**Hand-over: visit to the state vocational-training agency**

The agency is tendering for robots for its college laboratories: 1,000 a year. It wants a bench-mounted six-axis collaborative arm. Students will program it to find a hole by camera and put a peg in by feel. The price should sit in the middle of the market; the cheapest offer doesn't win, but a premium one is out.

What the tender asks:
- 7 kg at the tool face, 819 mm from the shoulder's axis to that face, and 180°/s on every axis.
- The base and the last two axes turn a full turn each way, with camera and sensor connected.
- Repeatability of ±0.05 mm.
- At most 25 kg with camera, sensor and peg, without the cable to the cabinet.
- Dust and splashes: IP54. ISO 10218-1 applies.
- When power is cut, the arm holds its load. An axis can then be freed by hand, without power.
- College technicians change a faulty joint with ordinary hand tools.
- The arm's state can be seen across the room, and positions can be taught with a hand on the wrist.

What it must fit:
- Benches have four M8 threads on a 140 mm circle, and two 8 mm dowels on the same circle, midway between threads. The foot stays inside a marked 190 mm circle, socket and plug aside.
- The cabinets give 48 V DC behind a 16 A breaker, with CAN. Average draw is 350 W at most.
- Tool face to ISO 9409-1-50-4-M6. The colleges' grippers need 24 V, two inputs, two outputs and an analogue input, by an 8-pin M8 plug.
- The agency's own camera is 48 mm square and 36 mm high, with a twin lead of 2 × 7.5 mm. Its force sensor is 76 mm across, bears 200 N and 8 N m, and has a 4.5 mm lead.
- The peg is 10 mm across and enters 45 mm deep.

## Design

**What the shoulder has to lift**

The worst case is the arm stretched level with 7 kg at the tool face. The load alone asks 7 × 9.81 × 0.82 = 56 N m of the shoulder. I estimate the links at about 60 N m more, so J2 needs some 116 N m. The elbow sees the load at 0.46 m, or 32 N m before its own links. At the first wrist axis the lever is 0.156 m, so the load asks only 11 N m.

**One joint layout in two sizes**

Six equal joints would be simplest to stock. But a large unit weighs about 4.3 kg and a small one under 2, so large wrists would add some 7 kg and break the 25 kg limit. Six small joints fail at the elbow. I use large joints for J1 to J3 and small ones for J4 to J6, with the same order of parts inside.

Each has a frameless motor, a 100:1 strain wave reducer and a crossed roller bearing. Planetary gears would be cheaper, but their backlash works against ±0.05 mm. At 180°/s the output turns at 30 rpm and the motor at its rated 3000.

The large motor gives 1.75 N m. Times 100, less 23% for losses, that is 135 N m against the 116 needed; the reducer bears 140 on average and 204 at peak. The small joint is rated at 24 N m, with a 51 N m reducer. Two encoders, one on the motor's side and one on the output, let the controller see the reducer's wind-up.

**Links that pass each other**

A forked elbow would keep both links in one plane, but they would meet when folded. I set the forearm's centre line 142.5 mm beside the upper arm's. With radii of 43 and 33, the tubes pass 66 mm apart. The joint itself turns ±175°, but J5's housing stands in line with the upper arm, so the controller must stop the fold before they touch.

Upper arm and forearm are 360 and 303.5 mm between axes. The wrist adds √(113.5² + 107²) = 156, which makes 819.5 mm.

The upper arm is an 86 mm tube. Its thinnest section is the bolt groove, 84 outside and 77 inside. At the joint's peak of 200 N m that sees 200,000 / 17,100 = 12 MPa. Even tripled at the groove's sharp corners, that is below the 60 or so that A356-T6 bears in fatigue, so the wall of 4.5 mm in the tube is there for stiffness and casting.

**Joints that come off with a spanner**

Bolts put in from inside would mean stripping the electronics to change a joint. Instead, one side of each interface has keyholes. The bolts are started in the neighbour, the flange passes over their heads, turns 13°, and an open spanner tightens them from the side in a groove. An index pin allows one position only.

Friction carries the torque: 10 × 6.3 kN × 0.15 × 50.5 mm gives about 480 N m in the large size, and eight M3 give 135 in the small one. The brakes slip first, at 290 and 85.

**Holding the load without power**

A spring lifts a collar between the spokes of a wheel on the motor shaft; a solenoid pushes it clear. A friction brake would hold without play, but a pin needs only a small coil. The wheel sits between two dry linings that slip at 180 N × 0.4 × 2 × 20 mm = 2.9 N m, or 290 N m at the joint. That spares the pin in a hard stop, and is over twice the load. It lies above the reducer's 204 N m for repeated peaks, so such stops must stay rare. With the cap off, a finger on the plunger's tail frees the axis.

**Wires through the middle, tool leads outside**

Supply and CAN run from board to board through a tube on each joint's axis, 14 mm in bore in the large size and 10 in the small. J1's wires twist 360° over 130 mm, or 2770° a metre, and torsion wire bears 2990. That leaves 7% if the twist spreads evenly, which is to be tested.

The camera's twin lead is 15 mm wide and passes neither tube. It goes outside with the sensor's lead in a spiral wrap, held on every moving link, with a free loop over each joint.

J2 lifting at full speed gives 116 × 3.14 = 364 W at the output, so the controller must plan moves within the 16 A breaker and the 350 W average.

**A low foot on the bench's four threads**

The M8 screws sit in pockets round the foot's neck, and lugs rise solid into its wall. At 200 N m of tipping, with the arm out over one screw, the opposite one pulls 200 / 0.14 = 1.4 kN. At the brake's 290 N m it is 2.1 kN, and an M8 of A2-70 yields at 36.6 × 450 = 16 kN.

**The tool end**

The last cap carries a light ring and a large button. The tool flange has two teaching buttons, the M8 socket and a board that makes 24 V. Below its face come camera bracket, sensor mount, sensor, adapter, disc and peg. The tip lies 98.5 mm from the sensor's upper face, so 8 N m limits the side force there to about 80 N.

**Making 1,000 arms**

- *Housings, 3,000 of each size, foot, upper arm and forearm:* A356, gravity die cast, hardened to T6, then machined at the seats. The housings' rooms lie behind the motor's sleeve and need a core, which pressure die casting doesn't allow.
- *Caps:* thin, open to one side and lightly loaded, so A380, pressure die cast with draft.
- *Output flanges, tubes and rear plates:* turned 6061. The motor shaft is 42CrMo4, ground at its bearing seats.
- *Sheet-metal pieces:* laser cut, which needs no tools of their own.
- *Bands over the bolt grooves:* moulded silicone, stretched on.

**Sealing**

O-rings seal the bolted faces. Foam under each cap is squeezed from 2 to 1.35 mm, a gap set by the cap's skirt standing on the housing. At turning gaps the band presses a glide washer on the housing's nose.

**Assembly and service**

Each joint is built on the bench, motor first, then reducer, output, brake, encoders and board. The arm goes up from the foot, and wires are threaded, plugged and tied as the joints go on. Bands and caps follow, then camera, sensor, peg and outer leads. To change a joint, the technician takes off caps and bands, unplugs the wires, loosens the bolts and twists.

**Check against the brief**

Three changes called for below aren't in the model yet: it still has the short loops over J5 and J6, and it lacks both the motors' braking when power fails and a way to free the brakes from outside.

- *7 kg:* met on torque, 116 of 135 N m. The large housing's ribs carry the arm's moments at an estimated 40 MPa, reversing; their fatigue is to be tested.
- *819 mm:* met, 819.5.
- *180°/s:* met by each axis, at the motors' rated speed. With full load, moves of several axes at once may have to be slower to stay within the breaker.
- *Full turns with leads connected:* missed. The joints turn that far, but J6's loop has no margin in the last quarter turn of its minus range, nor J5's in the last 40°. Programs must keep out. Near the ends of the ranges the loops also bend tighter than such leads like, and will wear early. Before release, the loops over J5 and J6 must be made longer; by how much, without catching on the arm, is to be tried.
- *±0.05 mm:* to be tested.
- *25 kg:* met, 21.9.
- *190 mm circle:* met, about 167.
- *Bench threads and dowels:* met, four screw holes and two 8 H7 holes midway, all on 140 mm.
- *Tool face:* met, four M6 on 50 mm, a 31.5 mm recess and a 6 mm dowel.
- *Camera and sensor:* drawn to the agency's sizes; it must still confirm their screw patterns.
- *IP54 and ISO 10218-1:* to be tested and assessed.
- *350 W average:* to be tested on the course's programs.
- *Holding without power:* met from rest, with a sag, but missed when power fails in motion. The wheel may turn until the next spoke meets the collar, up to 0.6° at a joint, or 9 mm at full reach from J2 alone. At 3000 rpm a spoke passes every 3.3 ms, so the collar can't be counted on at full speed, and is to be tested there. Before release, each motor must be made to brake its axis when power fails, until the collar catches. It has to be worked out what feeds the drive boards meanwhile, where the braking energy goes once the cabinet's resistor is cut off, and how the torque stays within the reducers' peaks.
- *Freeing by hand:* missed for a trapped hand. It works without power, but three screws and a cap come first, which is slow, and the freed link must be held up. Before release, each brake must be made to free from outside, without tools but not by a chance touch, which would drop the arm. The way out has to be worked out: a rod straight up through the cap would meet the tool leads on J5 and the large button on J6. No axis has a hard stop, and the controller only stores the turn of J1, J5 and J6, so it must be checked after moving them unpowered.
- *Joint change:* met with spanners, keys and a pick that frees the plugs' contacts. Rethreading the wires is slow, and a new J1 or J6 needs its tie mounts bonded on.
- *Teaching and gripper signals:* the signals are met, as the socket's eight pins carry 24 V, ground, two inputs, two outputs and two analogue inputs. For teaching the buttons are there; guiding by hand is to be tested with the controller's program.
- *Visible state:* the light ring shows it; its brightness across a room is to be tested.
- *Peg depth:* met, 52 mm below the collar.
- *Price:* not costed. Parts, tools and labour must be summed and set against the market before the offer.

design.py (build123d, millimetres) builds the pieces and their assembly, and ends with product, the parts list, where each made piece names the folder of its shop programs. Its other words: bodies: what moves as one, the first standing still; joins: how the copies of a body hold; joints: a tree, each at 0 in the pose drawn; holds_by: the pair that keeps a setting, or hand, or load; stops: copies that meet at the end of a range; couples: gears, screws, belts and cables; springs: their two ends; order: each copy with the way it comes from, and how far; show: about six seconds of the product at work; stands: false if it is held, hung or bolted down; mounted: what a wall, door or bench holds; yearly: how many are made in a year; spec: the ratings, loads, sizes and flows of such a product; drives: what moves each axis; tools: tool points with their payload; unit: two parts of one bought reducer or screw; harnesses: wires and cables with their ends, holds and runs, cut to length. Part 1 of 4:

FILE: design.py
import functools
import math

from build123d import *


# ---- Axes and pose
SHOULDER_HEIGHT = 120.15
UPPER_ARM = 360
FOREARM = 303.5
FOREARM_OFFSET = 62.5  # from the elbow's output face to the forearm's centre line
FLANGE_REACH = 107
FOOT_TURN, SHOULDER_LEAN, ELBOW_BEND, TOOL_TURN = 12, 8, 103, 10
FOREARM_DROP = SHOULDER_LEAN + ELBOW_BEND - 90

# ---- Screws and fits
PITCH = {2.5: 0.45, 3: 0.5, 4: 0.7, 5: 0.8, 6: 1, 8: 1.25}
CLEARANCE = {2.5: 2.9, 3: 3.4, 4: 4.5, 5: 5.5, 6: 6.6, 8: 9}
HEAD = {2.5: 4.5, 3: 5.5, 4: 7, 5: 8.5, 6: 10, 8: 13}
KEY = {2.5: 2, 3: 2.5, 4: 3, 5: 4, 6: 5, 8: 6}
HEXAGON = {3: (5.5, 2), 5: (8, 3.5)}  # across flats, height
CAPTIVE_WASHER = {3: (7, 0.6), 4: (9, 0.8), 5: (10, 1), 6: (12, 1.6)}  # ISO 10644: diameter, thickness
SUNK_HEAD = 2.24  # ISO 10642, in diameters
LEAD_IN, EDGE_BREAK = 0.5, 0.3
PILOT_PLAY, SPIGOT_PLAY = 0.025, 0.05  # off the radius
BEARING_FIT, PRESS_FIT = 0.005, 0.025  # on the radius; the bearings' is k5
FINE_PITCH, RELIEF, NUT_RELIEF = 0.5, 0.8, 1.2  # DIN 13-3 threads on the hollow shafts
BASE = (Align.CENTER, Align.CENTER, Align.MIN)
TOP = (Align.CENTER, Align.CENTER, Align.MAX)

# ---- What the joints of both sizes share
RIM_SLANT, CROWN_AT, BRANCH_BLEND = 7, 5, 2.5
SPIGOT = 5
O_RING, O_GROOVE, O_DEPTH, O_AT = 1.5, 2, 1.15, 2.5
BAND_T, BAND_STRETCH, BAND_SQUEEZE = 2, 0.5, 0.4
BAND_STEP, BAND_LIP = 0.6, 1  # the two lands that a band lies on
GLIDE_T = 1
LABYRINTH = 1.5
KEYHOLE_TURN = 13
INDEX_D, INDEX_L, INDEX_OUT, INDEX_SLOT, INDEX_DEEP = 3, 8, 3, 3.2, 3.5
INDEX_HOLE, INDEX_FIT = INDEX_L - INDEX_OUT + 0.5, 0.01  # an m6 pin in a reamed hole
GASKET_T, GASKET_GAP, GASKET_W = 2, 1.35, 2.3  # closed-cell foam, squeezed by a third
CAP_SIDE, CAP_SKIRT, CAP_LIFT = 3.5, 1, 0.6  # the skirt stands on the housing's rim, and the bosses clear the pillars
LUG_W, LUG_T, LUG_L, LUG_PLAY = 5, 1.8, 2.5, 0.3
CAP_RECESS, CAP_SINK = 1, 4.5
SEALING_WASHER = 0.5
PLATE_T, PLATE_PILOT = 4, 2
WAVE_WASHER = 0.7
SLEEVE = 3.5
GEAR_PILOT = 2
# The front bearing takes the gear's thrust both ways (160 or 64 N at peak torque): a retainer clamps its outer ring on the housing's shoulder,
# and its inner ring lies between the shaft's collar and the wave generator's hub. The rear bearing floats
FRONT_BEARING_TOP, HUB_PLAY = 5, 0.05
RETAINER_T, RETAINER_LAP, RETAINER_NIP, RETAINER_PLAY = 2, 1.5, 0.15, 0.2
RETAINER_SCREW, RETAINER_SCREW_L, RETAINER_SCREWS = 2.5, 8, 4
PILLAR_ANGLES = (0, 120, 240)
RIB_ANGLES = (60, 180, 300)
RIB_L, RIB_GAP, RIB_BLEND, RIB_RUN_OUT = 30, 1.5, 10, 26
MOTOR_WAY, BRAKE_WAY, ENCODER_WAY, BUS_WAY = 30, 150, 270, 330  # where the leads come up
PILLAR_AF, PILLAR_STUD = 5, 5
LONG_PILLAR, PILLAR = 10, 8
BOARD_T = 1.6
BRACKET_T, BRACKET_ARM, FINGER_W, FINGER_DROP = 1, 6.5, 5, 4.5
NOTCH_W, NOTCH_DEEP, PLUG_WAY, BOARD_FLAT = 9, 6.5, 12, 1.5
GROMMET, GROMMET_LIP = 2, 1.5
# Heights above the rear plate
WHEEL_AT, WHEEL_T, SHAFT_END = 3, 1.5, 11.3
AIR_GAP, READER_TOP = 1, LONG_PILLAR + BOARD_T
TUBE_BEARING_AT, RING_NUT_AT, RING_NUT_T, TUBE_END = 12.5, 18.3, 2, 22.5
BOARD_AT = READER_TOP + PILLAR
BOARD_TOP = BOARD_AT + BOARD_T
BRACKET_AT = BOARD_TOP + PILLAR
STACK = BRACKET_AT + BRACKET_T + PILLAR
# Pin brake
SPOKES, SPOKE_W = 6, 5
# Its wheel slips between two dry linings (friction 0.4) at 2.9 N m (large: 180 N on a radius of 20) or 0.85 N m (small: 80 N on 13.4):
# over twice the load, and less than the reducer bears. Each pack is measured after bonding, and its shim peeled (0.1 to 0.9, by 0.05) to bring
# the disc spring to its fitted height, 0.4 or 0.35 short of flat; the slip is then proved with a torque wrench on the nut
FACING_T, CLUTCH_T, SHIM_T = 0.5, 1, 0.5  # a facing counts with its adhesive film
CLUTCH_AT, CLUTCH_TOP = WHEEL_AT - FACING_T - CLUTCH_T, WHEEL_AT + WHEEL_T + FACING_T + CLUTCH_T
FLATS_AT = CLUTCH_AT - 0.5
DISC_SEAT, THREAD_AT, NUT_FLOOR, HEXAGON_AT, NUT_TOP = CLUTCH_TOP + 0.8, CLUTCH_TOP + 1, SHAFT_END + 0.8, 13.3, 16.3  # of the clutch nut
PLUNGER_D, PIN_D, PIN_L, COLLAR_D, COLLAR_T, BRAKE_STROKE = 5, 4, 5.5, 10, 2.5, 2.5
GUIDE_PLAY = 0.1
SPRING_D, SPRING_WIRE, SPRING_FREE, SPRING_L = 4.5, 0.25, 11, 3.5  # 0.5 N with the brake on, 0.8 N with it off
TAIL_D, TAIL_NUT_AF, TAIL_NUT_T, TAIL_HOLE = 3, 5, 2, 7.5
SOLENOID_SCREWS, SOLENOID_PEG, SOLENOID_PEG_D = ((10, -8), (10, 8)), (10.5, 0), 4
SOLENOID_W, SOLENOID_FOOT, SOLENOID_TOP, SOLENOID_LEAD = 12, 2.5, 17, 11
TAIL_NUT_AT = SOLENOID_TOP + SPRING_L


class Joint:
    """A joint's own frame: z along its axis toward the cap, x along the side branch, the origin where they cross."""

    def __init__(j, **sizes):
        j.__dict__.update(sizes)
        j.seat = j.ring_t + BAND_STEP  # from the output face to the bolt heads
        j.collar = j.ring_t + j.band_w
        j.nose = j.face + j.collar + GLIDE_T
        j.land = j.ring_r - BAND_T
        j.shoulder = j.web + FRONT_BEARING_TOP
        j.bearing_at = j.shoulder - j.front_bearing[2]
        j.motor_floor = j.shoulder + RETAINER_T - 0.5
        j.stack_at = j.shoulder + RETAINER_T + 1 + j.end_turns
        j.stack_top = j.stack_at + j.stack
        j.rear_at = j.stack_top + j.end_turns + 0.5
        j.sleeve_top = j.rear_at + PLATE_PILOT
        j.plate = j.sleeve_top + PLATE_T
        j.shaft_at = j.web - 5
        j.tube_at = j.gear_face - j.hub_t - GROMMET
        j.tube_seat = j.tube_bearing[0] / 2
        j.journal = j.rear_bearing[0] / 2
        j.nut_r = j.journal + 1.5
        j.boss_at = j.plate + STACK + CAP_LIFT
        j.clutch_r = j.plunger_r - 6
        j.way_r = j.stator_r + 8.5


LARGE = Joint(
    name="Large", face=-80, branch=64, top=77, rim=55.5, ring_r=58.5, ring_t=6.5, band_w=8.5,
    nose_r=59, belly_r=62.5, top_r=60, root_r=60, cap_edge=7, recess_r=46, pillar_r=51,
    wall=4, cap_wall=3, nose_bore=57, branch_t=8, spigot_r=44, neck_r=42, pocket_r=38, hub_t=8, rib_w=10, rib_drop=9,
    bolt=5, bolts=10, bolt_r=50.5, bolt_l=16, keyhole=10.5, index_r=55, index_angle=20,
    gear_size=25, gear_face=-65, web=-19, web_t=7.5, gear_r=53.5, gear_t=12, cup_r=31, output_r=33.5, roller_r=43, roller_w=17,
    gear_screw=5, gear_screws=10, gear_screw_r=48, gear_screw_l=20, output_screw=6, output_screw_r=25, output_screw_l=16,
    cam_screw=3, cam_screw_r=14.25, cam_screw_l=12, cam_t=7, plate_screw=5, plate_screw_r=48,
    stator_r=41, stack=23, end_turns=4, rotor_r=28, rotor_seat=18, sleeve_r=21.5, shaft_bore=11, flats=26, nut_af=30, ring_nut_af=19,
    front_bearing=(35, 44, 5), retainer_r=30, retainer_screw_r=25, rear_bearing=(30, 37, 4), tube_bearing=(17, 23, 4), tube_r=9.5, tube_bore=7,
    plunger_r=30, disc_spring=(46.5, 30.5, 0.6), spring_fitted=1, disc_r=22, board_r=54.5, cans=((31, 10, 0), (27, 22, 0), (-31, 29, 0)),
    sockets=dict(tube=(-29, -7, 90), branch=(25, -20, 90), motor=(3, 21, 0), brake=(-39, 12, 90), encoder=(0, -38, 0), outlet=(-1, -22, 0),
                 can_tube=(12, -13, 0), can_branch=(38, -9, 90)),
    leads=dict(motor=94, brake=50, encoder=45, tube=44, outlet=39, branch=36, can_tube=32, can_branch=28), amps=11, rated=135, peak=200)
SMALL = Joint(
    name="Small", face=-65, branch=48.5, top=61, rim=39.5, ring_r=40.5, ring_t=5, band_w=6,
    nose_r=41, belly_r=43, top_r=40.7, root_r=41.5, cap_edge=5, recess_r=28.5, pillar_r=33,
    wall=3.5, cap_wall=2.5, nose_bore=39.7, branch_t=7, spigot_r=29, neck_r=28, pocket_r=24.5, hub_t=6, rib_w=3.5, rib_drop=2,
    bolt=3, bolts=8, bolt_r=34, bolt_l=12, keyhole=7.5, index_r=34, index_angle=24,
    gear_size=17, gear_face=-54, web=-20, web_t=6, gear_r=39.5, gear_t=9, cup_r=21.5, output_r=24, roller_r=31.5, roller_w=13,
    gear_screw=4, gear_screws=8, gear_screw_r=35.5, gear_screw_l=16, output_screw=4, output_screw_r=17, output_screw_l=12,
    cam_screw=2.5, cam_screw_r=9.75, cam_screw_l=8, cam_t=4, plate_screw=4, plate_screw_r=31,
    stator_r=25, stack=13, end_turns=4, rotor_r=14.5, rotor_seat=11.5, sleeve_r=14, shaft_bore=7, flats=17, nut_af=21, ring_nut_af=14,
    front_bearing=(25, 32, 4), retainer_r=23, retainer_screw_r=18.5, rear_bearing=(20, 27, 4), tube_bearing=(12, 18, 4), tube_r=6.5, tube_bore=5,
    plunger_r=22, disc_spring=(31.7, 20.4, 0.4), spring_fitted=0.75, disc_r=15.5, board_r=37, cans=((19.5, 20, 90),),
    sockets=dict(tube=(-19, 1, 90), branch=(15, -14, 90), motor=(2.5, 17.6, 0), brake=(-28, 3, 90), encoder=(2, -25.5, 0), outlet=(19, 8, 0),
                 can_tube=(-15, -8, 90), can_branch=(17, -23, 0), inlet=(19, -6.5, 0), light=(3, -17.5, 0)),
    leads=dict(motor=90, brake=45, encoder=40, tube=33, outlet=33, branch=27, inlet=31, can_tube=29, can_branch=26), amps=2.5, rated=24, peak=54)
JOINTS = {1: LARGE, 2: LARGE, 3: LARGE, 4: SMALL, 5: SMALL, 6: SMALL}
OUTPUT_SCREWS, DRIVE_PINS, CAM_SCREWS, RATIO = 8, 2, 4, 100
DRIVE_PIN_ANGLE = 180 / OUTPUT_SCREWS
DRIVE_PIN_GRIP = 0.02  # the flange is reamed undersize, so that every m6 pin is tight in it
DRIVE_SLOT_PLAY, DRIVE_SLOT_RUN = 0.05, 1  # the pins slide into radial slots of the reducer, which take up the scatter of their distance

# ---- Sockets of the boards, in the order of their references
BUS_NETS, CAN_NETS, PHASES = ["+48V", "GND"], ["CAN_H", "CAN_L"], ["U", "V", "W"]
LIGHT_NETS = ["+12V", "GND", "RED", "GREEN", "BLUE", "BUTTON"]
ENCODER_NETS = ["+3V3", "GND", "ENC_A", "ENC_B", "ENC_Z", "ENC_CS", "ENC_DATA", "ENC_CLK"]
IO_NETS = ["+24V", "DI1", "DI2", "DO1", "DO2", "AI1", "AI2", "GND"]
TRUNK_NETS = ["+48V"] * 4 + ["GND"] * 4  # as far as the elbow, each pole has four wires and four contacts
HAND_NETS = ["+48V"] * 2 + ["GND"] * 2  # through J5 and J6, two
BRAKE_NETS = ["V_BRAKE", "BRAKE"]
LARGE.plugs = dict(tube=("VH", TRUNK_NETS), branch=("VH", TRUNK_NETS), motor=("MR", PHASES), brake=("PH", BRAKE_NETS), encoder=("GH", ENCODER_NETS),
                   outlet=("VH", ["V_WRIST", "GND"]), can_tube=("GH", CAN_NETS), can_branch=("GH", CAN_NETS))
SMALL.plugs = dict(tube=("VH", BUS_NETS), branch=("VH", BUS_NETS), motor=("VH", PHASES), brake=("PH", BRAKE_NETS), encoder=("GH", ENCODER_NETS),
                   outlet=("EH", ["V_HAND"] * 2 + ["GND"] * 2), can_tube=("GH", CAN_NETS), can_branch=("GH", CAN_NETS), inlet=("PH", HAND_NETS), light=("GH", LIGHT_NETS))
TOOL_SOCKETS = {"bus": (HAND_NETS, -4, -15, 0), "io": (IO_NETS, -12, 2, 90), "free": (["FREE", "GND"], 12, 11, 90), "point": (["POINT", "GND"], 7, -15, 0),
                "can": (CAN_NETS, 20, 5, 90)}
TOOL_TIE, TIE_HOLE, TIE_SPAN = (12, -2), 3.2, 7
TIE_HOLES = [(TOOL_TIE[0], TOOL_TIE[1] + side * TIE_SPAN / 2) for side in (-1, 1)]
LIGHT_SOCKET = (0, 8)

# ---- Foot
FOOT_R, FOOT_T, FOOT_CONE, FOOT_NECK = 79, 8, 36, 60
FOOT_H = SHOULDER_HEIGHT + LARGE.face
FOOT_BOLT_R, FOOT_DOWEL, FOOT_DOWEL_DEEP, FOOT_SPOT, FOOT_SEAT = 70, 8, 9, 18, 7  # for the bench's four M8 with ISO 7089 washers, and two dowels 8 H7 on a circle of 140
WINDOW_W, WINDOW_BACK, WINDOW_AT = 16, 67, 13
BLOCK_END, BLOCK_W, BLOCK_H = 81, 38, 36
POCKET_X, POCKET_Y, POCKET_CORNER, POCKET_BLEND = 26, 24, 5, 2
FOOT_SCREW_L, FOOT_WASHER = 25, (8.4, 16, 1.6)
FOOT_GRIP = FOOT_SEAT + FOOT_WASHER[2]
PAD_AT, PAD_R, PAD_LAND = 90, 38, 7  # cover and room curve in round each hold-down screw, so that its lug is solid from the bench up into the wall
FOOT_ROOM, FOOT_ROOF, TUNNEL_W, TUNNEL_END = 55, 31, 22, 73
COVER_T, COVER_AT, COVER_SINK, COVER_R, COVER_W, COVER_END = 1.5, 2.5, 4.8, 64, 30, 77
COVER_THREAD, COVER_GASKET = 7, 1  # the gasket is squeezed by a fifth
COVER_SCREWS = [(u * x, v * y) for x, y in ((15, 58), (56.5, 20)) for u in (-1, 1) for v in (-1, 1)]
EARTH_AT, EARTH_THREAD, EARTH_LUG = (0, -49), 5, 0.8
SOCKET_AT, SOCKET_HOLE, SOCKET_CORNER, SOCKET_SCREWS, SOCKET_GASKET = 19, 22, 2, 30, 1  # the panel cut-out of a size 3A housing
INSERT_W, INSERT_BACK = 21, 4
SOCKET_H, SOCKET_FLANGE, SOCKET_L, HOOD_L, GLAND_L = 29, 3.5, 26, 57, 19

# ---- Links
ARM_L = UPPER_ARM - 2 * LARGE.branch
ARM_R, BELL_FROM, BELL_TO = 43, 21, 36
ARM_BORE = 38.5
FORE_L = FOREARM - SMALL.branch
FORE_R = 33
FORE_WALL = 4
# Sections of the elbow: angle round the bend, x and z of the inner edge, radius
ELBOW = [(0, 58.5, -3, 58.5), (15, 58.5, -8, 57.5), (30, 59, -13, 55), (45, 60, -17, 51.5), (60, 61.5, -20, 47.5), (75, 63.5, -22, 43.5), (90, 66, -23, 39.5)]

# ---- Wrist cap
LIGHT_AT, LIGHT_TOP, LIGHT_R, BUTTON_R = 73, 78, 40.7, 24
DECK, DECK_HOLE, LIGHT_WALL, LIGHT_GASKET_W = 66, 17, 2, 3.2
BEZEL_R, BEZEL_T, BEZEL_SINK = 28, 0.8, 0.5
WRIST_CAP_TOP = LIGHT_AT - GASKET_GAP
LIGHT_BOARD_R, LIGHT_SCREW_R, SPACER, SWITCH_H = 36, 31, 3, 5.35
LIGHT_BOARD_TOP = DECK + SPACER + BOARD_T

# ---- Tool flange, ISO 9409-1-50-4-M6; its frame has z = 0 on the face, and x toward the camera
TOOL_H = FLANGE_REACH + SMALL.face
TOOL_R, BOSS_R, BOSS_H = 41, 31.5, 8
ISO_R, ISO_RECESS, ISO_DEEP, ISO_THREAD, ISO_DOWEL, DOWEL_ANGLE = 25, 31.5, 6, 10, 6, 135
TOOL_FLOOR, TOOL_BOARD_R, TOOL_SCREW_R = 16, 26, 22
TOOL_SCREW_ANGLES = (65, 225, 335)
PORT_AT, PORT_SINK = 26, 39
BUTTON_ANGLES, IO_ANGLE = (22.5, 292.5), 157.5
BUTTON_THREAD, BUTTON_SEAT, IO_THREAD, IO_SEAT, PORT_L = (12, 0.75), 15, (8, 0.5), 12, 11

# ---- Camera, sensor and peg, downward from the flange's face
CAMERA_AT, CAMERA_W, CAMERA_H, CAMERA_LID, CAMERA_EDGE, CAMERA_SCREWS = 82, 48, 33, 3, 6, 39
NECK_D, NECK_L, BARREL_D, BARREL_L = 43, 8, 45.5, 32
CAMERA_PLUG_AT, CAMERA_PLUG_LEAN = 15, 41
PLUG_NUT_D, PLUG_NUT_L, PLUG_HEXAGON_AF, PLUG_HEXAGON_L, PLUG_FLUTES = 15, 12, 13, 4.5, 20  # M12 x 1, IEC 61076-2-101
PLUG_ELBOW_D, PLUG_ELBOW_END, PLUG_THROAT, PLUG_ELBOW_UP = 13.5, 29.5, 8, 13
OUTLET_W, OUTLET_T = 16, 11
CARRIER_T, MOUNT_R, MOUNT_T = 3, 36, 7
SENSOR_R, SENSOR_H, SENSOR_GAP, SENSOR_PLATE_R, SENSOR_PLATE = 37, 16, 2, 38, 6
SENSOR_SCREW_R, SENSOR_SCREW_TURN, SENSOR_GRIP, ADAPTER_SCREW_R, SENSOR_PILOT, HEAD_SINK = 31, 22.5, 10, 16, 10, 4.2
ADAPTER_T, DISC_R, DISC_T = 8.5, 30, 4
ADAPTER_SINK = 5
SENSOR_AT = -CARRIER_T - MOUNT_T
ADAPTER_AT = SENSOR_AT - SENSOR_H - SENSOR_GAP - SENSOR_PLATE
DISC_AT = ADAPTER_AT - ADAPTER_T
PEG_D, PEG_L, PEG_COLLAR, PEG_COLLAR_L = 10, 62, 14, 10
PEG_SHANK = 8
SENSOR_PORT, SENSOR_PORT_AT, SENSOR_PLUG_OUT, SENSOR_PLUG_LEAN, SENSOR_PLUG_UP = 92, 6, 57, 62, 14
PORT_PLATE_W, PORT_PLATE_H, PORT_PLATE_T = 20, 14, 2
TIE_MOUNT, TIE_MOUNT_H, TIE_MOUNT_AT = 12.5, 3.5, (0, 46.5)

# ---- The wrapped leads of camera and sensor, and what holds them on each link
CAMERA_LEAD_D, SENSOR_LEAD_D, WRAP_T = 7.5, 4.5, 0.8
WRAP_R = CAMERA_LEAD_D + WRAP_T  # the spiral is wound close on the leads
FORK_AT, FORK_BACK, FORK_OUT = 25, 12, 14  # where the sensor's lead joins, and how far the wrap has turned there
STRAP_AT, STRAP_W, STRAP_T, STRAP_ANGLE = 186, 20, 1.5, 264
FORE_STRAP_AT, FORE_STRAP_ANGLE = 150, 90
SADDLE_D, SADDLE_T, SADDLE_H, BRIDGE_L, BRIDGE_W, BRIDGE_T, TIE_SLOT_W, TIE_SLOT_H = 18, 2, 5.5, 10, 7, 1.5, 5.4, 2  # for ties of 4.8
POST_ANGLE, POST_AT, POST_TURN, POST_H, POST_TILT = 49, -42, -12, 20, 22  # on J6's barrel
NECK_SADDLE_AT, NECK_SADDLE_TURN = -20, 52  # on J6's branch
TWIN_AT, TWIN_TURN, TWIN_SPAN, TWIN_FOOT_D = (10, -4), 30, 50, 30  # on J5's cap
BASE_SADDLE_ANGLE, BASE_SADDLE_AT, BASE_SADDLE_TURN = 85, -18, 152  # on J1's barrel


def polar(r, angle):
    return r * math.cos(math.radians(angle)), r * math.sin(math.radians(angle))


def circle_of(r, count, start=0):
    return [polar(r, start + 360 * k / count) for k in range(count)]


def at_angles(r, angles):
    return [polar(r, a) for a in angles]


def on_level(points, z):
    return [(x, y, z) for x, y in points]


def edges_of(points, closed=True):
    """(start, end, centre) along a polygon. A third number breaks that corner: a chamfer if positive, a radius if negative."""
    stops = []
    for k, point in enumerate(points):
        here = Vector(point[:2])
        if len(point) == 2 or not closed and k in (0, len(points) - 1):
            stops.append((here, None))
            continue
        back, on = ((Vector(points[i % len(points)][:2]) - here).normalized() for i in (k - 1, k + 1))
        half, size = math.acos(back.dot(on)) / 2, point[2]
        leg = size if size > 0 else -size / math.tan(half)
        centre = None if size > 0 else here - (back + on).normalized() * size / math.sin(half)
        stops += [(here + back * leg, None), (here + on * leg, centre)]
    ends = stops[1:] + stops[:1] * closed
    return [(a, b, centre) for (a, _), (b, centre) in zip(stops, ends) if (b - a).length > 1e-6]


def outline(points, plane=Plane.XZ):
    """A closed sketch; on XZ it is the half section (radius, z) of a round piece."""
    with BuildSketch(plane) as sketch:
        with BuildLine():
            for a, b, centre in edges_of(points):
                if centre is None:
                    Line(a, b)
                else:
                    ThreePointArc(a, centre + ((a + b) / 2 - centre).normalized() * (a - centre).length, b)
        make_face()
    return sketch.sketch


def ring_section(inner, outer, z0, z1):
    return [(inner, z0), (outer, z0), (outer, z1), (inner, z1)]


def turned(section):
    with BuildPart() as piece:
        revolve(outline(section), Axis.Z)
    return piece.part


def drill_depth(d, thread):
    return thread + 3 * PITCH[d]


def drilled(places, d, depth, tapped=False, up=False):
    """Blind holes, with the drill's point, from the given mouths downward or upward. A tapped one runs on at its core size."""
    core = (d - PITCH[d] if tapped else d) / 2
    floor = drill_depth(d, depth) if tapped else depth
    thread = [(d / 2, 0), (d / 2, -depth), (core, -depth)] if tapped else [(core, 0)]
    hole = turned([(0, 0), *thread, (core, -floor), (0, -floor - core * math.tan(math.radians(20)))])
    return [(p if isinstance(p, Location) else Pos(p)) * Rot(180 * up, 0, 0) * hole for p in places]


def radial(angle, r, z):
    """A plane on the side of a round piece that looks outward; its y is the piece's z."""
    return Plane((*polar(r, angle), z), x_dir=(*polar(1, angle + 90), 0), z_dir=(*polar(1, angle), 0))


def gear_holes(j):
    return circle_of(j.gear_screw_r, j.gear_screws, 180 / j.gear_screws)


def retainer_holes(j):
    return circle_of(j.retainer_screw_r, RETAINER_SCREWS)


def drive_pin_holes(j):
    """Between the output's screws; the pins are as thick as these."""
    return circle_of(j.output_screw_r, DRIVE_PINS, DRIVE_PIN_ANGLE)


def index_place(j):
    """Where the index pin stands in a face that a keyhole flange is bolted to"""
    return Pos(polar(j.index_r, j.index_angle))


def rim_break(r, z):
    """What a chamfer mill takes off the outer edge of a round face that looks up."""
    return turned([(r - EDGE_BREAK - 1, z + 1), (r + 0.5, z - EDGE_BREAK - 0.5), (r + 0.5, z + 1)])


def index_hole(j, face):
    return drilled([face * index_place(j)], INDEX_D, INDEX_HOLE)


# ---- Housings and caps
def rim_plane(j, lift=0):
    return Plane(Pos(0, 0, j.rim) * Rot(0, -RIM_SLANT, 0)).offset(lift)


def barrel_section(j, inset=0, stock=0):
    """The crowned barrel that the housing and its room are both cut from."""
    with BuildSketch(Plane.XZ) as sketch:
        with BuildLine():
            crown = ThreePointArc((j.nose_r - inset, j.nose), (j.belly_r - inset, CROWN_AT), (j.top_r - inset, j.top))
            Polyline(crown @ 1, (0, j.top), (0, j.nose), crown @ 0)
        make_face()
        if stock:
            with Locations((0, j.nose)):
                Rectangle(j.nose_r - inset, stock, align=(Align.MIN, Align.MAX))
    return sketch.sketch


def barrel_radius(j, z):
    crown = Edge.make_three_point_arc((j.nose_r, j.nose), (j.belly_r, CROWN_AT), (j.top_r, j.top))
    return crown.arc_center.X + math.sqrt(crown.radius**2 - (z - crown.arc_center.Y) ** 2)


def housing_skin(j, stock=0):
    with BuildPart() as skin:
        revolve(barrel_section(j, 0, stock), Axis.Z)
        revolve(outline([(0, 0), (0, j.root_r), (j.branch + stock, j.ring_r), (j.branch + stock, 0)]), Axis.X)
        fillet(skin.edges().filter_by(GeomType.BSPLINE), BRANCH_BLEND)
        split(bisect_by=rim_plane(j, stock), keep=Keep.BOTTOM)
    return skin.part


def sleeve_ribs(j):
    """They tie the stator's sleeve to the barrel. The large joint's carry the arm's moments, and sweep up into the wall outside the rear plate"""
    foot, top, inner = j.web + j.web_t, j.sleeve_top - j.rib_drop, j.stator_r + j.wall - 1
    outer, end = inner + RIB_L, top + RIB_RUN_OUT
    crest = [(outer, end), (j.belly_r - j.wall, end), (j.board_r + RIB_GAP, top, -RIB_BLEND)] if j is LARGE else [(outer, top)]
    with BuildPart() as ribs:
        for angle in RIB_ANGLES:
            extrude(outline([(inner, foot), (outer, foot), *crest, (inner, top)], Plane.XZ.rotated((0, 0, angle))), amount=j.rib_w / 2, both=True)
    return ribs.part


def housing_room(j, stock=0):
    """The hollow round the web, the stator's sleeve and its three ribs"""
    seat, sleeve, far = j.front_bearing[1] / 2, j.stator_r + j.wall, 2 * j.belly_r
    web_top, plate = j.web + j.web_t, j.branch - j.branch_t
    with BuildPart() as room:
        revolve(barrel_section(j, j.wall, stock), Axis.Z)
        revolve(outline([(0, 0), (0, j.root_r - j.wall), (j.branch, j.ring_r - j.wall), (j.branch, 0)]), Axis.X)
        with Locations(Plane.YZ.offset(plate)):
            Cylinder(j.ring_r - 1, 20, align=BASE, mode=Mode.SUBTRACT)
        revolve(outline([
            (seat - 2 - stock, j.web - GEAR_PILOT - stock), (j.output_r - PILOT_PLAY + stock, j.web - GEAR_PILOT - stock, LEAD_IN),
            (j.output_r - PILOT_PLAY + stock, j.web - stock), (j.gear_r, j.web - stock), (j.gear_r + 0.5, j.web + 0.5), (far, j.web + 0.5),
            (far, web_top + 0.5), (sleeve, web_top + 0.5, -2), (sleeve, j.sleeve_top + stock), (j.stator_r - stock, j.sleeve_top + stock, LEAD_IN),
            (j.stator_r - stock, j.stack_at + stock), (j.stator_r - 1.5, j.stack_at + stock), (j.stator_r - 1.5, j.motor_floor, -1),
            (seat - stock, j.motor_floor, LEAD_IN), (seat - stock, j.bearing_at + stock), (seat - 2 - stock, j.bearing_at + stock)]), Axis.Z, mode=Mode.SUBTRACT)
        add(sleeve_ribs(j), mode=Mode.SUBTRACT)
        with BuildSketch(Plane.XY.offset(web_top)):
            with Locations(at_angles(j.plate_screw_r, RIB_ANGLES)):
                Circle(j.plate_screw + 1)
        extrude(amount=j.sleeve_top + stock - web_top, mode=Mode.SUBTRACT)
        with Locations(radial(MOTOR_WAY, j.stator_r + 1, j.stack_top + 10)):
            Box(NOTCH_W, 20, 8)  # the motor's leads leave the sleeve here
        with Locations(Plane.YZ.offset(plate - 4)):
            Cylinder(j.spigot_r - stock, j.branch_t + 6, align=BASE)
    return room.part


def housing(j):
    branch, seat, recess = Plane.YZ.offset(j.branch), j.front_bearing[1] / 2, j.shoulder - RETAINER_NIP
    with BuildPart() as piece:
        add(housing_skin(j))
        add(housing_room(j), mode=Mode.SUBTRACT)
        with Locations(branch):
            Cone(j.spigot_r - 1, j.spigot_r + LEAD_IN, 1 + LEAD_IN, align=TOP, mode=Mode.SUBTRACT)
            with Locations(circle_of(j.bolt_r, j.bolts)):
                Cylinder(j.bolt / 2, j.branch_t + 1, align=TOP, mode=Mode.SUBTRACT)
        add(index_hole(j, branch.location), mode=Mode.SUBTRACT)
        revolve(outline(ring_section(j.roller_r, j.nose_bore, j.nose, j.web)), Axis.Z, mode=Mode.SUBTRACT)  # the reducer goes in through the nose
        with Locations((0, 0, recess)):
            Cylinder(j.retainer_r + RETAINER_PLAY, RETAINER_T + 1, align=BASE, mode=Mode.SUBTRACT)
            Cone(seat - 1, seat + 0.3, 1.3, align=TOP, mode=Mode.SUBTRACT)
            with Locations(retainer_holes(j)):
                Cylinder(RETAINER_SCREW / 2, FRONT_BEARING_TOP + GEAR_PILOT, align=TOP, mode=Mode.SUBTRACT)
        add(drilled(on_level(gear_holes(j), j.web), j.gear_screw, j.web_t + 2.5, tapped=True, up=True), mode=Mode.SUBTRACT)
        add(drilled(on_level(at_angles(j.plate_screw_r, RIB_ANGLES), j.sleeve_top), j.plate_screw, 10, tapped=True), mode=Mode.SUBTRACT)
    return piece.part


def cap_bosses(j, roof):
    """Three drafted bosses over the pillars"""
    with BuildPart() as bosses:
        with BuildSketch(Plane.XY.offset(j.boss_at)):
            with PolarLocations(j.pillar_r + 5, len(PILLAR_ANGLES)):
                SlotOverall(19, 9)
        extrude(amount=roof + 1 - j.boss_at, taper=-3)
    return bosses.part


def cap_side(j, top, top_r):
    """Foot and head of the cone that carries the barrel's line on over the cap."""
    low = j.rim - j.belly_r * math.tan(math.radians(RIM_SLANT)) - 1
    return (round(barrel_radius(j, low) + 0.1, 1), low), (top_r, top)


def cap_skin(j):
    foot, head = cap_side(j, j.top, j.top_r)
    with BuildPart() as skin:
        revolve(outline([(0, foot[1]), foot, (*head, -j.cap_edge), (j.recess_r + 1.5, j.top, -2), (j.recess_r, j.top - CAP_RECESS, -2), (0, j.top - CAP_RECESS)]), Axis.Z)
    return skin.part


def cap_cone(side, inset):
    (r, low), (top_r, top) = side
    return turned([(0, low), (r - inset, low), (top_r - inset, top - inset), (0, top - inset)])


def cap_room(j, side, roof, corner):
    """The hollow round the bosses, and the gasket's rebate inside the skirt"""
    (r, low), (top_r, _) = side
    rebate = cap_cone(side, CAP_SKIRT).split(rim_plane(j, GASKET_GAP), Keep.BOTTOM)
    with BuildPart() as room:
        revolve(outline([(0, low - 1), (r - CAP_SIDE, low - 1), (top_r - CAP_SIDE, roof, -corner), (0, roof)]), Axis.Z)
        add(cap_bosses(j, roof), mode=Mode.SUBTRACT)
        fillet([edge for edge in room.faces().sort_by(Axis.Z)[-1].edges() if edge.length < 25], 0.8)
        add(rebate)
    return room.part


def cap_lugs(j, side, roof):
    """Three ribs whose ends enter the housing's mouth and centre the cap"""
    wall = cap_cone(side, CAP_SIDE - 1).split(rim_plane(j, GASKET_GAP), Keep.TOP)
    lugs = []
    for angle in RIB_ANGLES:
        rim = j.rim + polar(j.top_r - j.wall, angle)[0] * math.tan(math.radians(RIM_SLANT))
        r, tip = barrel_radius(j, rim) - j.wall - LUG_PLAY, rim - LUG_L
        pilot = turned([(0, tip), (r - LEAD_IN, tip), (r - 0.04, rim - 1), (r + 0.12, rim + 3), (0, rim + 3)])
        with BuildPart() as lug:
            with BuildSketch(Plane.XY.offset(tip)):
                with Locations(polar(r - LUG_T + LUG_W / 2, angle)):
                    RectangleRounded(LUG_W, LUG_W, 0.8, rotation=angle)
            extrude(amount=roof + 0.5 - tip, taper=-2)
            add(pilot + wall, mode=Mode.INTERSECT)
        lugs.append(lug.part)
    return lugs


def cap_inside(j):
    side, roof = cap_side(j, j.top, j.top_r), j.top - CAP_RECESS - j.cap_wall
    return cap_room(j, side, roof, 2), cap_lugs(j, side, roof)


def cap(j):
    room, lugs = cap_inside(j)
    with BuildPart() as piece:
        add(cap_skin(j))
        add(room, mode=Mode.SUBTRACT)
        split(bisect_by=rim_plane(j), keep=Keep.TOP)
        add(lugs)
        with Locations(on_level(at_angles(j.pillar_r, PILLAR_ANGLES), j.top)):
            CounterBoreHole(CLEARANCE[3] / 2, 3, CAP_SINK, j.top - j.boss_at)
    return piece.part


def wrist_cap_skin():
    foot, head = cap_side(SMALL, WRIST_CAP_TOP, LIGHT_R)
    lip = LIGHT_R - SMALL.cap_wall
    with BuildPart() as skin:
        revolve(outline([(0, foot[1]), foot, head, (lip + 0.4, WRIST_CAP_TOP), (lip, DECK, -1), (DECK_HOLE + 0.2, DECK), (DECK_HOLE, DECK - 3), (0, DECK - 3)]), Axis.Z)
    return skin.part


def wrist_cap_inside():
    side, roof = cap_side(SMALL, WRIST_CAP_TOP, LIGHT_R), DECK - 3
    return cap_room(SMALL, side, roof, 1.5), cap_lugs(SMALL, side, roof)


def make_wrist_cap():
    room, lugs = wrist_cap_inside()
    with BuildPart() as piece:
        add(wrist_cap_skin())
        add(room, mode=Mode.SUBTRACT)
        split(bisect_by=rim_plane(SMALL), keep=Keep.TOP)
        add(lugs)
        with Locations(on_level(at_angles(SMALL.pillar_r, PILLAR_ANGLES), DECK)):
            Cylinder(CLEARANCE[3] / 2, DECK - SMALL.boss_at, align=TOP, mode=Mode.SUBTRACT)
        with Locations(on_level(at_angles(LIGHT_SCREW_R, RIB_ANGLES), DECK)):  # M2.5
            Hole(1.25, 4)
    return piece.part


def gasket_axes(j):
    """Shift and half axes of the ellipse that lies on the slanted rim inside the cap's skirt."""
    rise, inset = j.top_r * math.tan(math.radians(RIM_SLANT)), CAP_SKIRT + 0.2
    high, low = barrel_radius(j, j.rim + rise), barrel_radius(j, j.rim - rise)
    return round((high - low) / 2, 1), round((high + low) / 2 / math.cos(math.radians(RIM_SLANT)) - inset, 1), round(barrel_radius(j, j.rim) - inset, 1)


def gasket(j):
    _, a, b = gasket_axes(j)
    with BuildPart() as piece:
        with BuildSketch():
            Ellipse(a, b)
            Ellipse(a - GASKET_W, b - GASKET_W, mode=Mode.SUBTRACT)
        extrude(amount=GASKET_T)
    return piece.part


# ---- Keyhole flanges: z = 0 on the mating face, the spigot below it
def spigot_section(j):
    r, low, high = j.spigot_r - SPIGOT_PLAY, -O_AT - O_GROOVE / 2, -O_AT + O_GROOVE / 2
    return [(r, -SPIGOT, LEAD_IN), (r, low), (j.spigot_r - O_DEPTH, low), (j.spigot_r - O_DEPTH, high), (r, high), (r, 0)]


def spool_section(j):
    """Spigot with its O-ring groove, bright ring, the groove for the bolt heads, and the lip that carries the band."""
    land, lip = j.land, j.collar - BAND_LIP
    return [*spigot_section(j), (j.ring_r, 0, LEAD_IN), (j.ring_r, j.ring_t, EDGE_BREAK), (land, j.ring_t), (land, j.seat),
            (j.neck_r, j.seat), (j.neck_r, lip), (land, lip), (land, j.collar)]


def index_slot(j):
    """The angles between which the index pin's slot runs. The flange goes on one way only, and is home when the slot's end meets the pin."""
    return j.index_angle + math.degrees((INDEX_SLOT - INDEX_D) / 2 / j.index_r), j.index_angle + KEYHOLE_TURN


def keyholes(j):
    with BuildPart() as holes:
        with BuildSketch():
            with PolarLocations(0, j.bolts):
                SlotArc(Edge.make_circle(j.bolt_r, start_angle=0, end_angle=KEYHOLE_TURN), CLEARANCE[j.bolt])
            with Locations(circle_of(j.bolt_r, j.bolts, KEYHOLE_TURN)):
                Circle(j.keyhole / 2)
        extrude(amount=j.seat)
        with BuildSketch():
            SlotArc(Edge.make_circle(j.index_r, Plane.XY, *index_slot(j)), INDEX_SLOT)
        extrude(amount=INDEX_DEEP)
    return holes.part


def output_flange(j):
    back, floor = j.collar + GLIDE_T + LABYRINTH, j.gear_face - j.face
    with BuildPart() as piece:
        revolve(outline([(j.pocket_r, -SPIGOT, LEAD_IN), *spool_section(j)[:-1], (j.land, back, LEAD_IN),
                         (j.output_r + PILOT_PLAY, back, LEAD_IN), (j.output_r + PILOT_PLAY, floor), (j.tube_seat, floor, 0.2),
                         (j.tube_seat, floor - j.hub_t), (j.pocket_r, floor - j.hub_t, -1)]), Axis.Z)
        add(keyholes(j), mode=Mode.SUBTRACT)
        with Locations(on_level(circle_of(j.output_screw_r, OUTPUT_SCREWS), floor)):
            Hole(CLEARANCE[j.output_screw] / 2)
        with Locations(on_level(drive_pin_holes(j), floor)):
            Hole((j.output_screw - DRIVE_PIN_GRIP) / 2)
    return piece.part


def band_section(j):
    """As moulded: it is stretched onto its lands, and is wider than its place. At a turning gap it presses the greased glide washer on the housing's nose, as a face seal."""
    inner, outer, width = j.land - BAND_STRETCH, j.ring_r + 0.2 - BAND_STRETCH, j.band_w + BAND_SQUEEZE
    return [(inner, 0), (outer, 0, -0.5), (outer, width, -0.5), (inner, width)]


# ---- Foot and links
FOOT_BOLTS, FOOT_PADS = circle_of(FOOT_BOLT_R, 4, 45), circle_of(PAD_AT, 4, 45)


def bolt_pockets():
    """Their corners and floors are blended into the neck."""
    with BuildPart() as pockets:
        with BuildSketch(Plane.XY.offset(FOOT_T)) as floor:
            with Locations((POCKET_X, POCKET_Y)):
                Rectangle(FOOT_R, FOOT_R, align=Align.MIN)
            Circle(FOOT_NECK, mode=Mode.SUBTRACT)
            fillet(floor.vertices(), POCKET_CORNER)
        extrude(amount=FOOT_H, taper=-2)
        fillet(pockets.faces().sort_by(Axis.Z)[0].edges(), POCKET_BLEND)
        mirror(about=Plane.XZ)
        mirror(about=Plane.YZ)
    return pockets.part


def foot_skin(stock=0):
    with BuildPart() as skin:
        revolve(outline([(0, -stock), (FOOT_R, -stock), (FOOT_R - 0.3, FOOT_T + 1), (LARGE.ring_r + 0.2, FOOT_CONE), (LARGE.ring_r, FOOT_H + stock), (0, FOOT_H + stock)]), Axis.Z)
        add(bolt_pockets(), mode=Mode.SUBTRACT)
        with BuildSketch(Plane.XY.offset(-stock)):
            with Locations((0.5 + stock / 2, 0)):
                RectangleRounded(2 * BLOCK_END + 2 + stock, BLOCK_W + 1, 2)
        extrude(amount=BLOCK_H + stock, taper=1.5)
        with BuildSketch(Plane.XY.offset(WINDOW_AT)):
            with GridLocations(0, 2 * WINDOW_BACK + 20, 1, 2):
                RectangleRounded(WINDOW_W, 20, 2)
        extrude(amount=20, taper=-3, mode=Mode.SUBTRACT)
    return skin.part


def cover_sketch(grow=0, z=0):
    with BuildSketch(Plane.XY.offset(z)) as sketch:
        Circle(COVER_R + grow)
        Rectangle(2 * (COVER_END + grow), COVER_W + 2 * grow)
        with Locations(FOOT_PADS):
            Circle(PAD_R - grow, mode=Mode.SUBTRACT)
        fillet(sketch.vertices(), 3)
    return sketch.sketch


def room_sketch():
    with BuildSketch() as sketch:
        Circle(FOOT_ROOM + 1)
        with Locations(FOOT_PADS):
            Circle(PAD_R + PAD_LAND - 1, mode=Mode.SUBTRACT)
        fillet([v for v in sketch.vertices() if abs(v.Y) > 1], 4)
    return sketch.sketch


def foot_room(stock=0):
    with BuildPart() as room:
        extrude(cover_sketch(1.3, -2), COVER_SINK + 2, taper=3)
        fillet(room.faces().sort_by(Axis.Z)[-1].edges(), 1)
        extrude(room_sketch(), FOOT_ROOF, taper=2)
        with BuildSketch():
            RectangleRounded(2 * TUNNEL_END, TUNNEL_W, 4)
        extrude(amount=FOOT_ROOF, taper=2)
        with Locations((0, 0, FOOT_ROOF)):
            Cone(LARGE.spigot_r - 0.8, LARGE.spigot_r - 1.2, FOOT_H + stock - FOOT_ROOF, align=BASE)
    return room.part


def make_foot():
    socket = Plane.YZ.offset(BLOCK_END).shift_origin((BLOCK_END, 0, SOCKET_AT))
    with BuildPart() as piece:
        add(foot_skin())
        add(foot_room(), mode=Mode.SUBTRACT)
        split(bisect_by=socket, keep=Keep.BOTTOM)
        with Locations((0, 0, FOOT_H)):
            CounterSinkHole(LARGE.spigot_r, LARGE.spigot_r + LEAD_IN, 11, 90)
            with Locations(circle_of(LARGE.bolt_r, LARGE.bolts)):
                Hole(LARGE.bolt / 2, 11)
        with Locations(on_level(FOOT_BOLTS, FOOT_T)):
            CounterBoreHole(CLEARANCE[8] / 2, FOOT_SPOT / 2, FOOT_T - FOOT_SEAT)
        add(index_hole(LARGE, Pos(0, 0, FOOT_H)), mode=Mode.SUBTRACT)
        add(rim_break(LARGE.ring_r, FOOT_H), mode=Mode.SUBTRACT)
        add(drilled(circle_of(FOOT_BOLT_R, 2, 90), FOOT_DOWEL, FOOT_DOWEL_DEEP, up=True), mode=Mode.SUBTRACT)
        with BuildSketch(socket):
            RectangleRounded(SOCKET_HOLE, SOCKET_HOLE, SOCKET_CORNER)
        extrude(amount=TUNNEL_END - 4 - BLOCK_END, mode=Mode.SUBTRACT)
        add(drilled([(*EARTH_AT, FOOT_ROOF)], 3, EARTH_THREAD, tapped=True, up=True), mode=Mode.SUBTRACT)
        add(drilled([socket.location * Pos(y, 0) for y in (-SOCKET_SCREWS / 2, SOCKET_SCREWS / 2)], 3, 8, tapped=True), mode=Mode.SUBTRACT)
        add(drilled(on_level(COVER_SCREWS, COVER_SINK), 3, COVER_THREAD, tapped=True, up=True), mode=Mode.SUBTRACT)
    return piece.part


def make_foot_cover():
    with BuildPart() as piece:
        extrude(cover_sketch(), COVER_T)
        with Locations(COVER_SCREWS):
            Hole(CLEARANCE[3] / 2)
    return piece.part


def make_foot_gasket():
    with BuildPart() as piece:
        extrude(cover_sketch(), COVER_GASKET)
        extrude(room_sketch(), COVER_GASKET, mode=Mode.SUBTRACT)
        with Locations(COVER_SCREWS):
            Hole(CLEARANCE[3] / 2)
    return piece.part


def both_ends(half):
    return half + [(p[0], ARM_L - p[1], *p[2:]) for p in reversed(half)]


ARM_BELL = [(LARGE.ring_r, LARGE.collar, EDGE_BREAK), (LARGE.ring_r, BELL_FROM, -12), (ARM_R, BELL_TO, -16)]
ARM_ROOM = [(ARM_BORE, -SPIGOT), (ARM_BORE, 19, -2), (49, 20, -2), (49, 24, -3), (ARM_BORE, 34, -16)]
ARM_FAR_END = Pos(0, 0, ARM_L) * Rot(0, 180, 0)


def make_upper_arm():
    with BuildPart() as piece:
        revolve(outline(both_ends(spool_section(LARGE) + ARM_BELL) + both_ends(ARM_ROOM)[::-1]), Axis.Z)
        with Locations(Location(), ARM_FAR_END):
            add(keyholes(LARGE), mode=Mode.SUBTRACT)
    return piece.part


FORE_END = Plane((FORE_L, 0, -FOREARM_OFFSET), x_dir=(0, 0, 1), z_dir=(-1, 0, 0))
FORE_FLANGE = FORE_END.location * Rot(0, 0, 90)
FORE_TUBE = FORE_L - ELBOW[-1][1]
FORE_OUTSIDE = [(SMALL.ring_r, SMALL.collar), (SMALL.ring_r, 17, -10), (FORE_R, 31, -24), (FORE_R, FORE_TUBE - 12, -20), (ELBOW[-1][3], FORE_TUBE)]


def elbow_sections(inset=0):
    sections = []
    for angle, x, z, r in ELBOW:
        across = Vector(polar(1, angle)[0], 0, polar(1, angle)[1])
        with BuildSketch(Plane(Vector(x, 0, z) - across * r, x_dir=across, z_dir=(-across.Z, 0, across.X))) as sketch:
            Circle(r - inset)
        sections.append(sketch.sketch)
    return sections


def forearm_skin(wrist_end, stock=0):
    with BuildPart() as skin:
        loft(elbow_sections())
        with Locations((0, 0, ELBOW[0][2])):
            Cylinder(LARGE.ring_r, stock - ELBOW[0][2], align=BASE)
        with Locations(FORE_END):
            add(turned([(0, wrist_end[0][1]), *wrist_end, *FORE_OUTSIDE, (0, FORE_TUBE)]))
    return skin.part

def forearm_room(stock=0):
    bore = FORE_R - FORE_WALL
    with BuildPart() as room:
        loft(elbow_sections(FORE_WALL))
        with Locations(FORE_END):
            add(turned([(0, -SPIGOT - 2), (SMALL.pocket_r - 0.5, -SPIGOT - 2), (SMALL.pocket_r - 0.5, 14, -2), (33, 16, -2), (33, 21, -4), (bore, 30, -10),
                        (bore, FORE_TUBE - 12, -20), (ELBOW[-1][3] - FORE_WALL, FORE_TUBE), (0, FORE_TUBE)]))
        Cylinder(LARGE.ring_r + 10, LARGE.branch_t + 1, align=TOP, mode=Mode.SUBTRACT)
        fillet(room.faces().sort_by(Axis.Z)[-1].edges(), 1.5)
        with Locations((0, 0, 2)):
            Cylinder(LARGE.spigot_r - stock, LARGE.branch_t + 4, align=TOP)
    return room.part


def make_forearm():
    with BuildPart() as piece:
        add(forearm_skin(spool_section(SMALL)))
        add(forearm_room(), mode=Mode.SUBTRACT)
        Cone(LARGE.spigot_r - 1, LARGE.spigot_r + LEAD_IN, 1 + LEAD_IN, align=TOP, mode=Mode.SUBTRACT)
        with Locations(circle_of(LARGE.bolt_r, LARGE.bolts)):
            Cylinder(LARGE.bolt / 2, LARGE.branch_t + 2, align=TOP, mode=Mode.SUBTRACT)
        add(index_hole(LARGE, Location()), mode=Mode.SUBTRACT)
        add(rim_break(LARGE.ring_r, 0), mode=Mode.SUBTRACT)
        with Locations(FORE_FLANGE):
            add(keyholes(SMALL), mode=Mode.SUBTRACT)
    return piece.part


TOOL_OUTSIDE = [(BOSS_R, 0, LEAD_IN), (BOSS_R, BOSS_H, -0.8), (TOOL_R, BOSS_H, -2), (TOOL_R, TOOL_H, LEAD_IN)]
TOOL_PORTS = [*((a, BUTTON_THREAD, BUTTON_SEAT) for a in BUTTON_ANGLES), (IO_ANGLE, IO_THREAD, IO_SEAT)]


def make_tool_flange():
    with BuildPart() as piece:
        revolve(outline([(0, ISO_DEEP), (ISO_RECESS / 2, ISO_DEEP), (ISO_RECESS / 2, 0, LEAD_IN), *TOOL_OUTSIDE,
                         (SMALL.spigot_r, TOOL_H, LEAD_IN), (SMALL.spigot_r, TOOL_FLOOR, -1), (0, TOOL_FLOOR)]), Axis.Z)
        add(drilled(on_level(circle_of(ISO_R, 4), 0), 6, ISO_THREAD, tapped=True, up=True), mode=Mode.SUBTRACT)
        add(drilled([(*polar(ISO_R, DOWEL_ANGLE), 0)], ISO_DOWEL, 9, up=True), mode=Mode.SUBTRACT)
        add(drilled(on_level(circle_of(SMALL.bolt_r, SMALL.bolts), TOOL_H), SMALL.bolt, 7, tapped=True), mode=Mode.SUBTRACT)
        add(index_hole(SMALL, Pos(0, 0, TOOL_H)), mode=Mode.SUBTRACT)
        add(drilled(on_level(at_angles(TOOL_SCREW_R, TOOL_SCREW_ANGLES), TOOL_FLOOR), 3, 6.5, tapped=True), mode=Mode.SUBTRACT)
        for angle, (thread, _), seat in TOOL_PORTS:
            with Locations(radial(angle, TOOL_R, PORT_AT)):
                CounterBoreHole(thread / 2, seat / 2, TOOL_R - PORT_SINK, 15)
    return piece.part


# ---- Made pieces inside a joint
def race(bearing):
    """Outer radius of a ball bearing's inner ring."""
    return round(bearing[0] / 2 + 0.16 * (bearing[1] - bearing[0]), 1)


def shaft_outside(j, grind=0):
    front, rear, collar = j.front_bearing[0] / 2 + BEARING_FIT + grind, j.journal + BEARING_FIT + grind, race(j.front_bearing) - 0.2
    return [(front, j.shaft_at, LEAD_IN), (front, j.shoulder), (collar, j.shoulder), (collar, j.stack_at), (j.rotor_seat + grind, j.stack_at),
            (j.rotor_seat + grind, j.stack_top + SLEEVE, 0.3), (race(j.rear_bearing) - 0.1, j.stack_top + SLEEVE), (race(j.rear_bearing) - 0.1, j.rear_at),
            (rear, j.rear_at), (rear, j.plate + THREAD_AT), (j.journal, j.plate + THREAD_AT + RELIEF), (j.journal, j.plate + SHAFT_END, 0.3)]


def motor_shaft(j):
    with BuildPart() as piece:
        revolve(outline([(j.shaft_bore, j.shaft_at), *shaft_outside(j), (j.shaft_bore, j.plate + SHAFT_END)]), Axis.Z)
        revolve(outline(ring_section(j.journal - RELIEF / 2, j.nut_r, j.plate + THREAD_AT, j.plate + THREAD_AT + RELIEF)), Axis.Z, mode=Mode.SUBTRACT)
        with Locations((0, j.flats / 2 + 5, j.plate + FLATS_AT), (0, -j.flats / 2 - 5, j.plate + FLATS_AT)):
            Box(40, 10, SHAFT_END, align=BASE, mode=Mode.SUBTRACT)
        add(drilled(on_level(circle_of(j.cam_screw_r, CAM_SCREWS), j.shaft_at), j.cam_screw, 6, tapped=True, up=True), mode=Mode.SUBTRACT)
    return piece.part


def nut_outside(j):
    return [(j.nut_r + 1, CLUTCH_TOP), (j.nut_r + 1, DISC_SEAT), (j.nut_r, DISC_SEAT), (j.nut_r, NUT_TOP, 0.3)]


def nut_bore(j, thread_r):
    pilot, seat = j.journal + 3 * BEARING_FIT, j.tube_bearing[1] / 2
    return [(pilot, CLUTCH_TOP, 0.2), (pilot, THREAD_AT + 0.2), (thread_r, THREAD_AT + 0.2), (thread_r, SHAFT_END), (j.shaft_bore, SHAFT_END),
            (j.shaft_bore, NUT_FLOOR), (seat, NUT_FLOOR), (seat, NUT_TOP, 0.3)]


def clutch_nut(j):
    """Centres on the journal. Its floor seats, with flange sealant, on the whole end face of the shaft, inside the flats too. It carries the encoder's disc,
    and the sealed bearing that steadies the cable tube; floor and bearing keep the reducer's grease from the clutch."""
    with BuildPart() as piece:
        revolve(outline(nut_outside(j) + nut_bore(j, j.journal)[::-1]), Axis.Z)
        revolve(outline(ring_section(j.journal - 0.5, j.journal + 0.1, SHAFT_END - NUT_RELIEF, SHAFT_END)), Axis.Z, mode=Mode.SUBTRACT)
        with BuildSketch(Plane.XY.offset(HEXAGON_AT)):
            Circle(j.nut_af)
            RegularPolygon(j.nut_af / 2, 6, major_radius=False, mode=Mode.SUBTRACT)
        extrude(amount=NUT_TOP - HEXAGON_AT, mode=Mode.SUBTRACT)
    return piece.part


def retainer_sketch(j):
    with BuildSketch() as sketch:
        Circle(j.retainer_r)
        Circle(j.front_bearing[1] / 2 - RETAINER_LAP, mode=Mode.SUBTRACT)
    return sketch.sketch


def bearing_retainer(j):
    with BuildPart() as piece:
        extrude(retainer_sketch(j), RETAINER_T)
        with Locations(on_level(retainer_holes(j), RETAINER_T)):
            CounterSinkHole(CLEARANCE[RETAINER_SCREW] / 2, SUNK_HEAD * RETAINER_SCREW / 2, counter_sink_angle=90)
    return piece.part


def glide_washer(j):
    return turned(ring_section(j.land + 0.2, j.nose_r, 0, GLIDE_T))


def sleeve_section(j):
    return [(j.rotor_seat + PILOT_PLAY, 0, 0.3), (j.sleeve_r, 0), (j.sleeve_r, SLEEVE), (j.rotor_seat + PILOT_PLAY, SLEEVE)]


def tube_outside(j):
    return [(j.tube_seat + PRESS_FIT, j.tube_at, 0.3), (j.tube_seat + PRESS_FIT, j.gear_face), (j.tube_r, j.gear_face),
            (j.tube_r, j.plate + TUBE_BEARING_AT), (j.tube_seat, j.plate + TUBE_BEARING_AT), (j.tube_seat, j.plate + TUBE_END, 0.3)]


def cable_tube(j):
    return turned([(j.tube_bore, j.tube_at), *tube_outside(j), (j.tube_bore, j.plate + TUBE_END)])


def brake_place(j):
    return Rot(0, 0, BRAKE_WAY) * Pos(j.plunger_r, 0, j.plate)


def plate_bore(j):
    seat, floor = j.rear_bearing[1] / 2, j.rear_at + j.rear_bearing[2] + WAVE_WASHER
    return [(seat, j.rear_at, LEAD_IN), (seat, floor), (seat - 2, floor), (seat - 2, j.plate)]


def plate_outside(j):
    return [(j.stator_r - PILOT_PLAY, j.rear_at, LEAD_IN), (j.stator_r - PILOT_PLAY, j.sleeve_top), (j.board_r, j.sleeve_top), (j.board_r, j.plate)]


def rear_plate(j):
    with BuildPart() as piece:
        revolve(outline(plate_outside(j) + plate_bore(j)[::-1]), Axis.Z)
        with BuildSketch(Plane.XY.offset(j.sleeve_top)):
            for angle in (MOTOR_WAY, BUS_WAY):
                with Locations(polar(j.way_r + 10, angle)):
                    SlotCenterToCenter(20, PLUG_WAY, rotation=angle)
        extrude(amount=PLATE_T, mode=Mode.SUBTRACT)
        with Locations(on_level(at_angles(j.plate_screw_r, RIB_ANGLES), j.plate)):
            Hole(CLEARANCE[j.plate_screw] / 2)
        with Locations(on_level(at_angles(j.pillar_r, PILLAR_ANGLES), j.plate)):
            Hole(1.5)  # M3
        with Locations(brake_place(j)):
            Hole(PIN_D / 2)
            with Locations(SOLENOID_PEG):
                Hole(SOLENOID_PEG_D / 2)
            with Locations(*SOLENOID_SCREWS):
                Hole(1.5)  # M3
    return piece.part


def brake_wheel(j):
    with BuildPart() as piece:
        with BuildSketch() as star:
            with PolarLocations(j.plunger_r / 2, SPOKES):
                Rectangle(j.plunger_r, SPOKE_W)
            Circle(j.plunger_r - PLUNGER_D / 2 - 0.45, mode=Mode.INTERSECT)
            Circle(j.clutch_r)
            fillet([v for v in star.vertices() if math.hypot(v.X, v.Y) < j.clutch_r + 0.1], 1.5)
            Circle(j.journal + 0.15, mode=Mode.SUBTRACT)
        extrude(amount=WHEEL_T)
    return piece.part


def clutch_plate(j):
    with BuildPart() as piece:
        Cylinder(j.clutch_r, CLUTCH_T, align=BASE)
        with BuildSketch():
            Circle(j.journal + 0.15)
            Rectangle(40, j.flats + 0.3, mode=Mode.INTERSECT)
        extrude(amount=CLUTCH_T, mode=Mode.SUBTRACT)
    return piece.part


def spring_seat_section(j):
    """From the shim on the rear bearing's inner ring up to the disc spring."""
    height = j.plate + CLUTCH_AT - j.spring_fitted - j.rear_at - j.rear_bearing[2] - SHIM_T
    return [(j.journal + SPIGOT_PLAY, 0, 0.2), (race(j.rear_bearing), 0), (race(j.rear_bearing), height), (j.journal + SPIGOT_PLAY, height)]


BRACKET_HUB, BRACKET_EYE, EYE_SLOT, FINGER_AT, TIE_AT = 12.5, 8, 6, 3, 0.5


def fingers(j):
    """Place and length of the bracket's two fingers: one at the joint's axis, one beside the way to the branch."""
    half = (360 - BUS_WAY) / 2
    aside = PLUG_WAY / 2 - 0.5 - FINGER_AT
    return [(Location(), BRACKET_EYE + 1), (Pos(polar(j.pillar_r, BUS_WAY)) * Rot(0, 0, 90 - half) * Pos(aside, 0), 2 * polar(j.pillar_r, half)[1] - aside)]


def bracket_sketch(j, finger_end):
    with BuildSketch() as sketch:
        with PolarLocations(j.pillar_r / 2, len(PILLAR_ANGLES)):
            SlotCenterToCenter(j.pillar_r, BRACKET_ARM)
        Circle(BRACKET_HUB)
        Circle(BRACKET_EYE, mode=Mode.SUBTRACT)
        with PolarLocations(BRACKET_HUB, 1, RIB_ANGLES[0]):
            Rectangle(BRACKET_HUB, EYE_SLOT, mode=Mode.SUBTRACT)
        for place, length in fingers(j):
            with Locations(place * Pos(finger_end, 0)):
                Rectangle(length - finger_end, FINGER_W, align=(Align.MIN, Align.CENTER))
        with Locations(at_angles(j.pillar_r, PILLAR_ANGLES)):
            Circle(CLEARANCE[3] / 2, mode=Mode.SUBTRACT)
    return sketch.sketch


def cable_bracket(j):
    """A spider over the drive board. Both stretches of the bus are tied to its bent fingers; its slot lets it come off past them."""
    t, root = BRACKET_T, FINGER_AT + 2 * BRACKET_T
    with BuildPart() as finger:
        extrude(outline([(root, 0), (root, t), (FINGER_AT, t, -2 * t), (FINGER_AT, -FINGER_DROP), (FINGER_AT + t, -FINGER_DROP), (FINGER_AT + t, 0, -t)]), FINGER_W / 2, both=True)
    with BuildPart() as piece:
        extrude(bracket_sketch(j, root), t)
        with Locations(*(place for place, _ in fingers(j))):
            add(finger.part)
    return piece.part
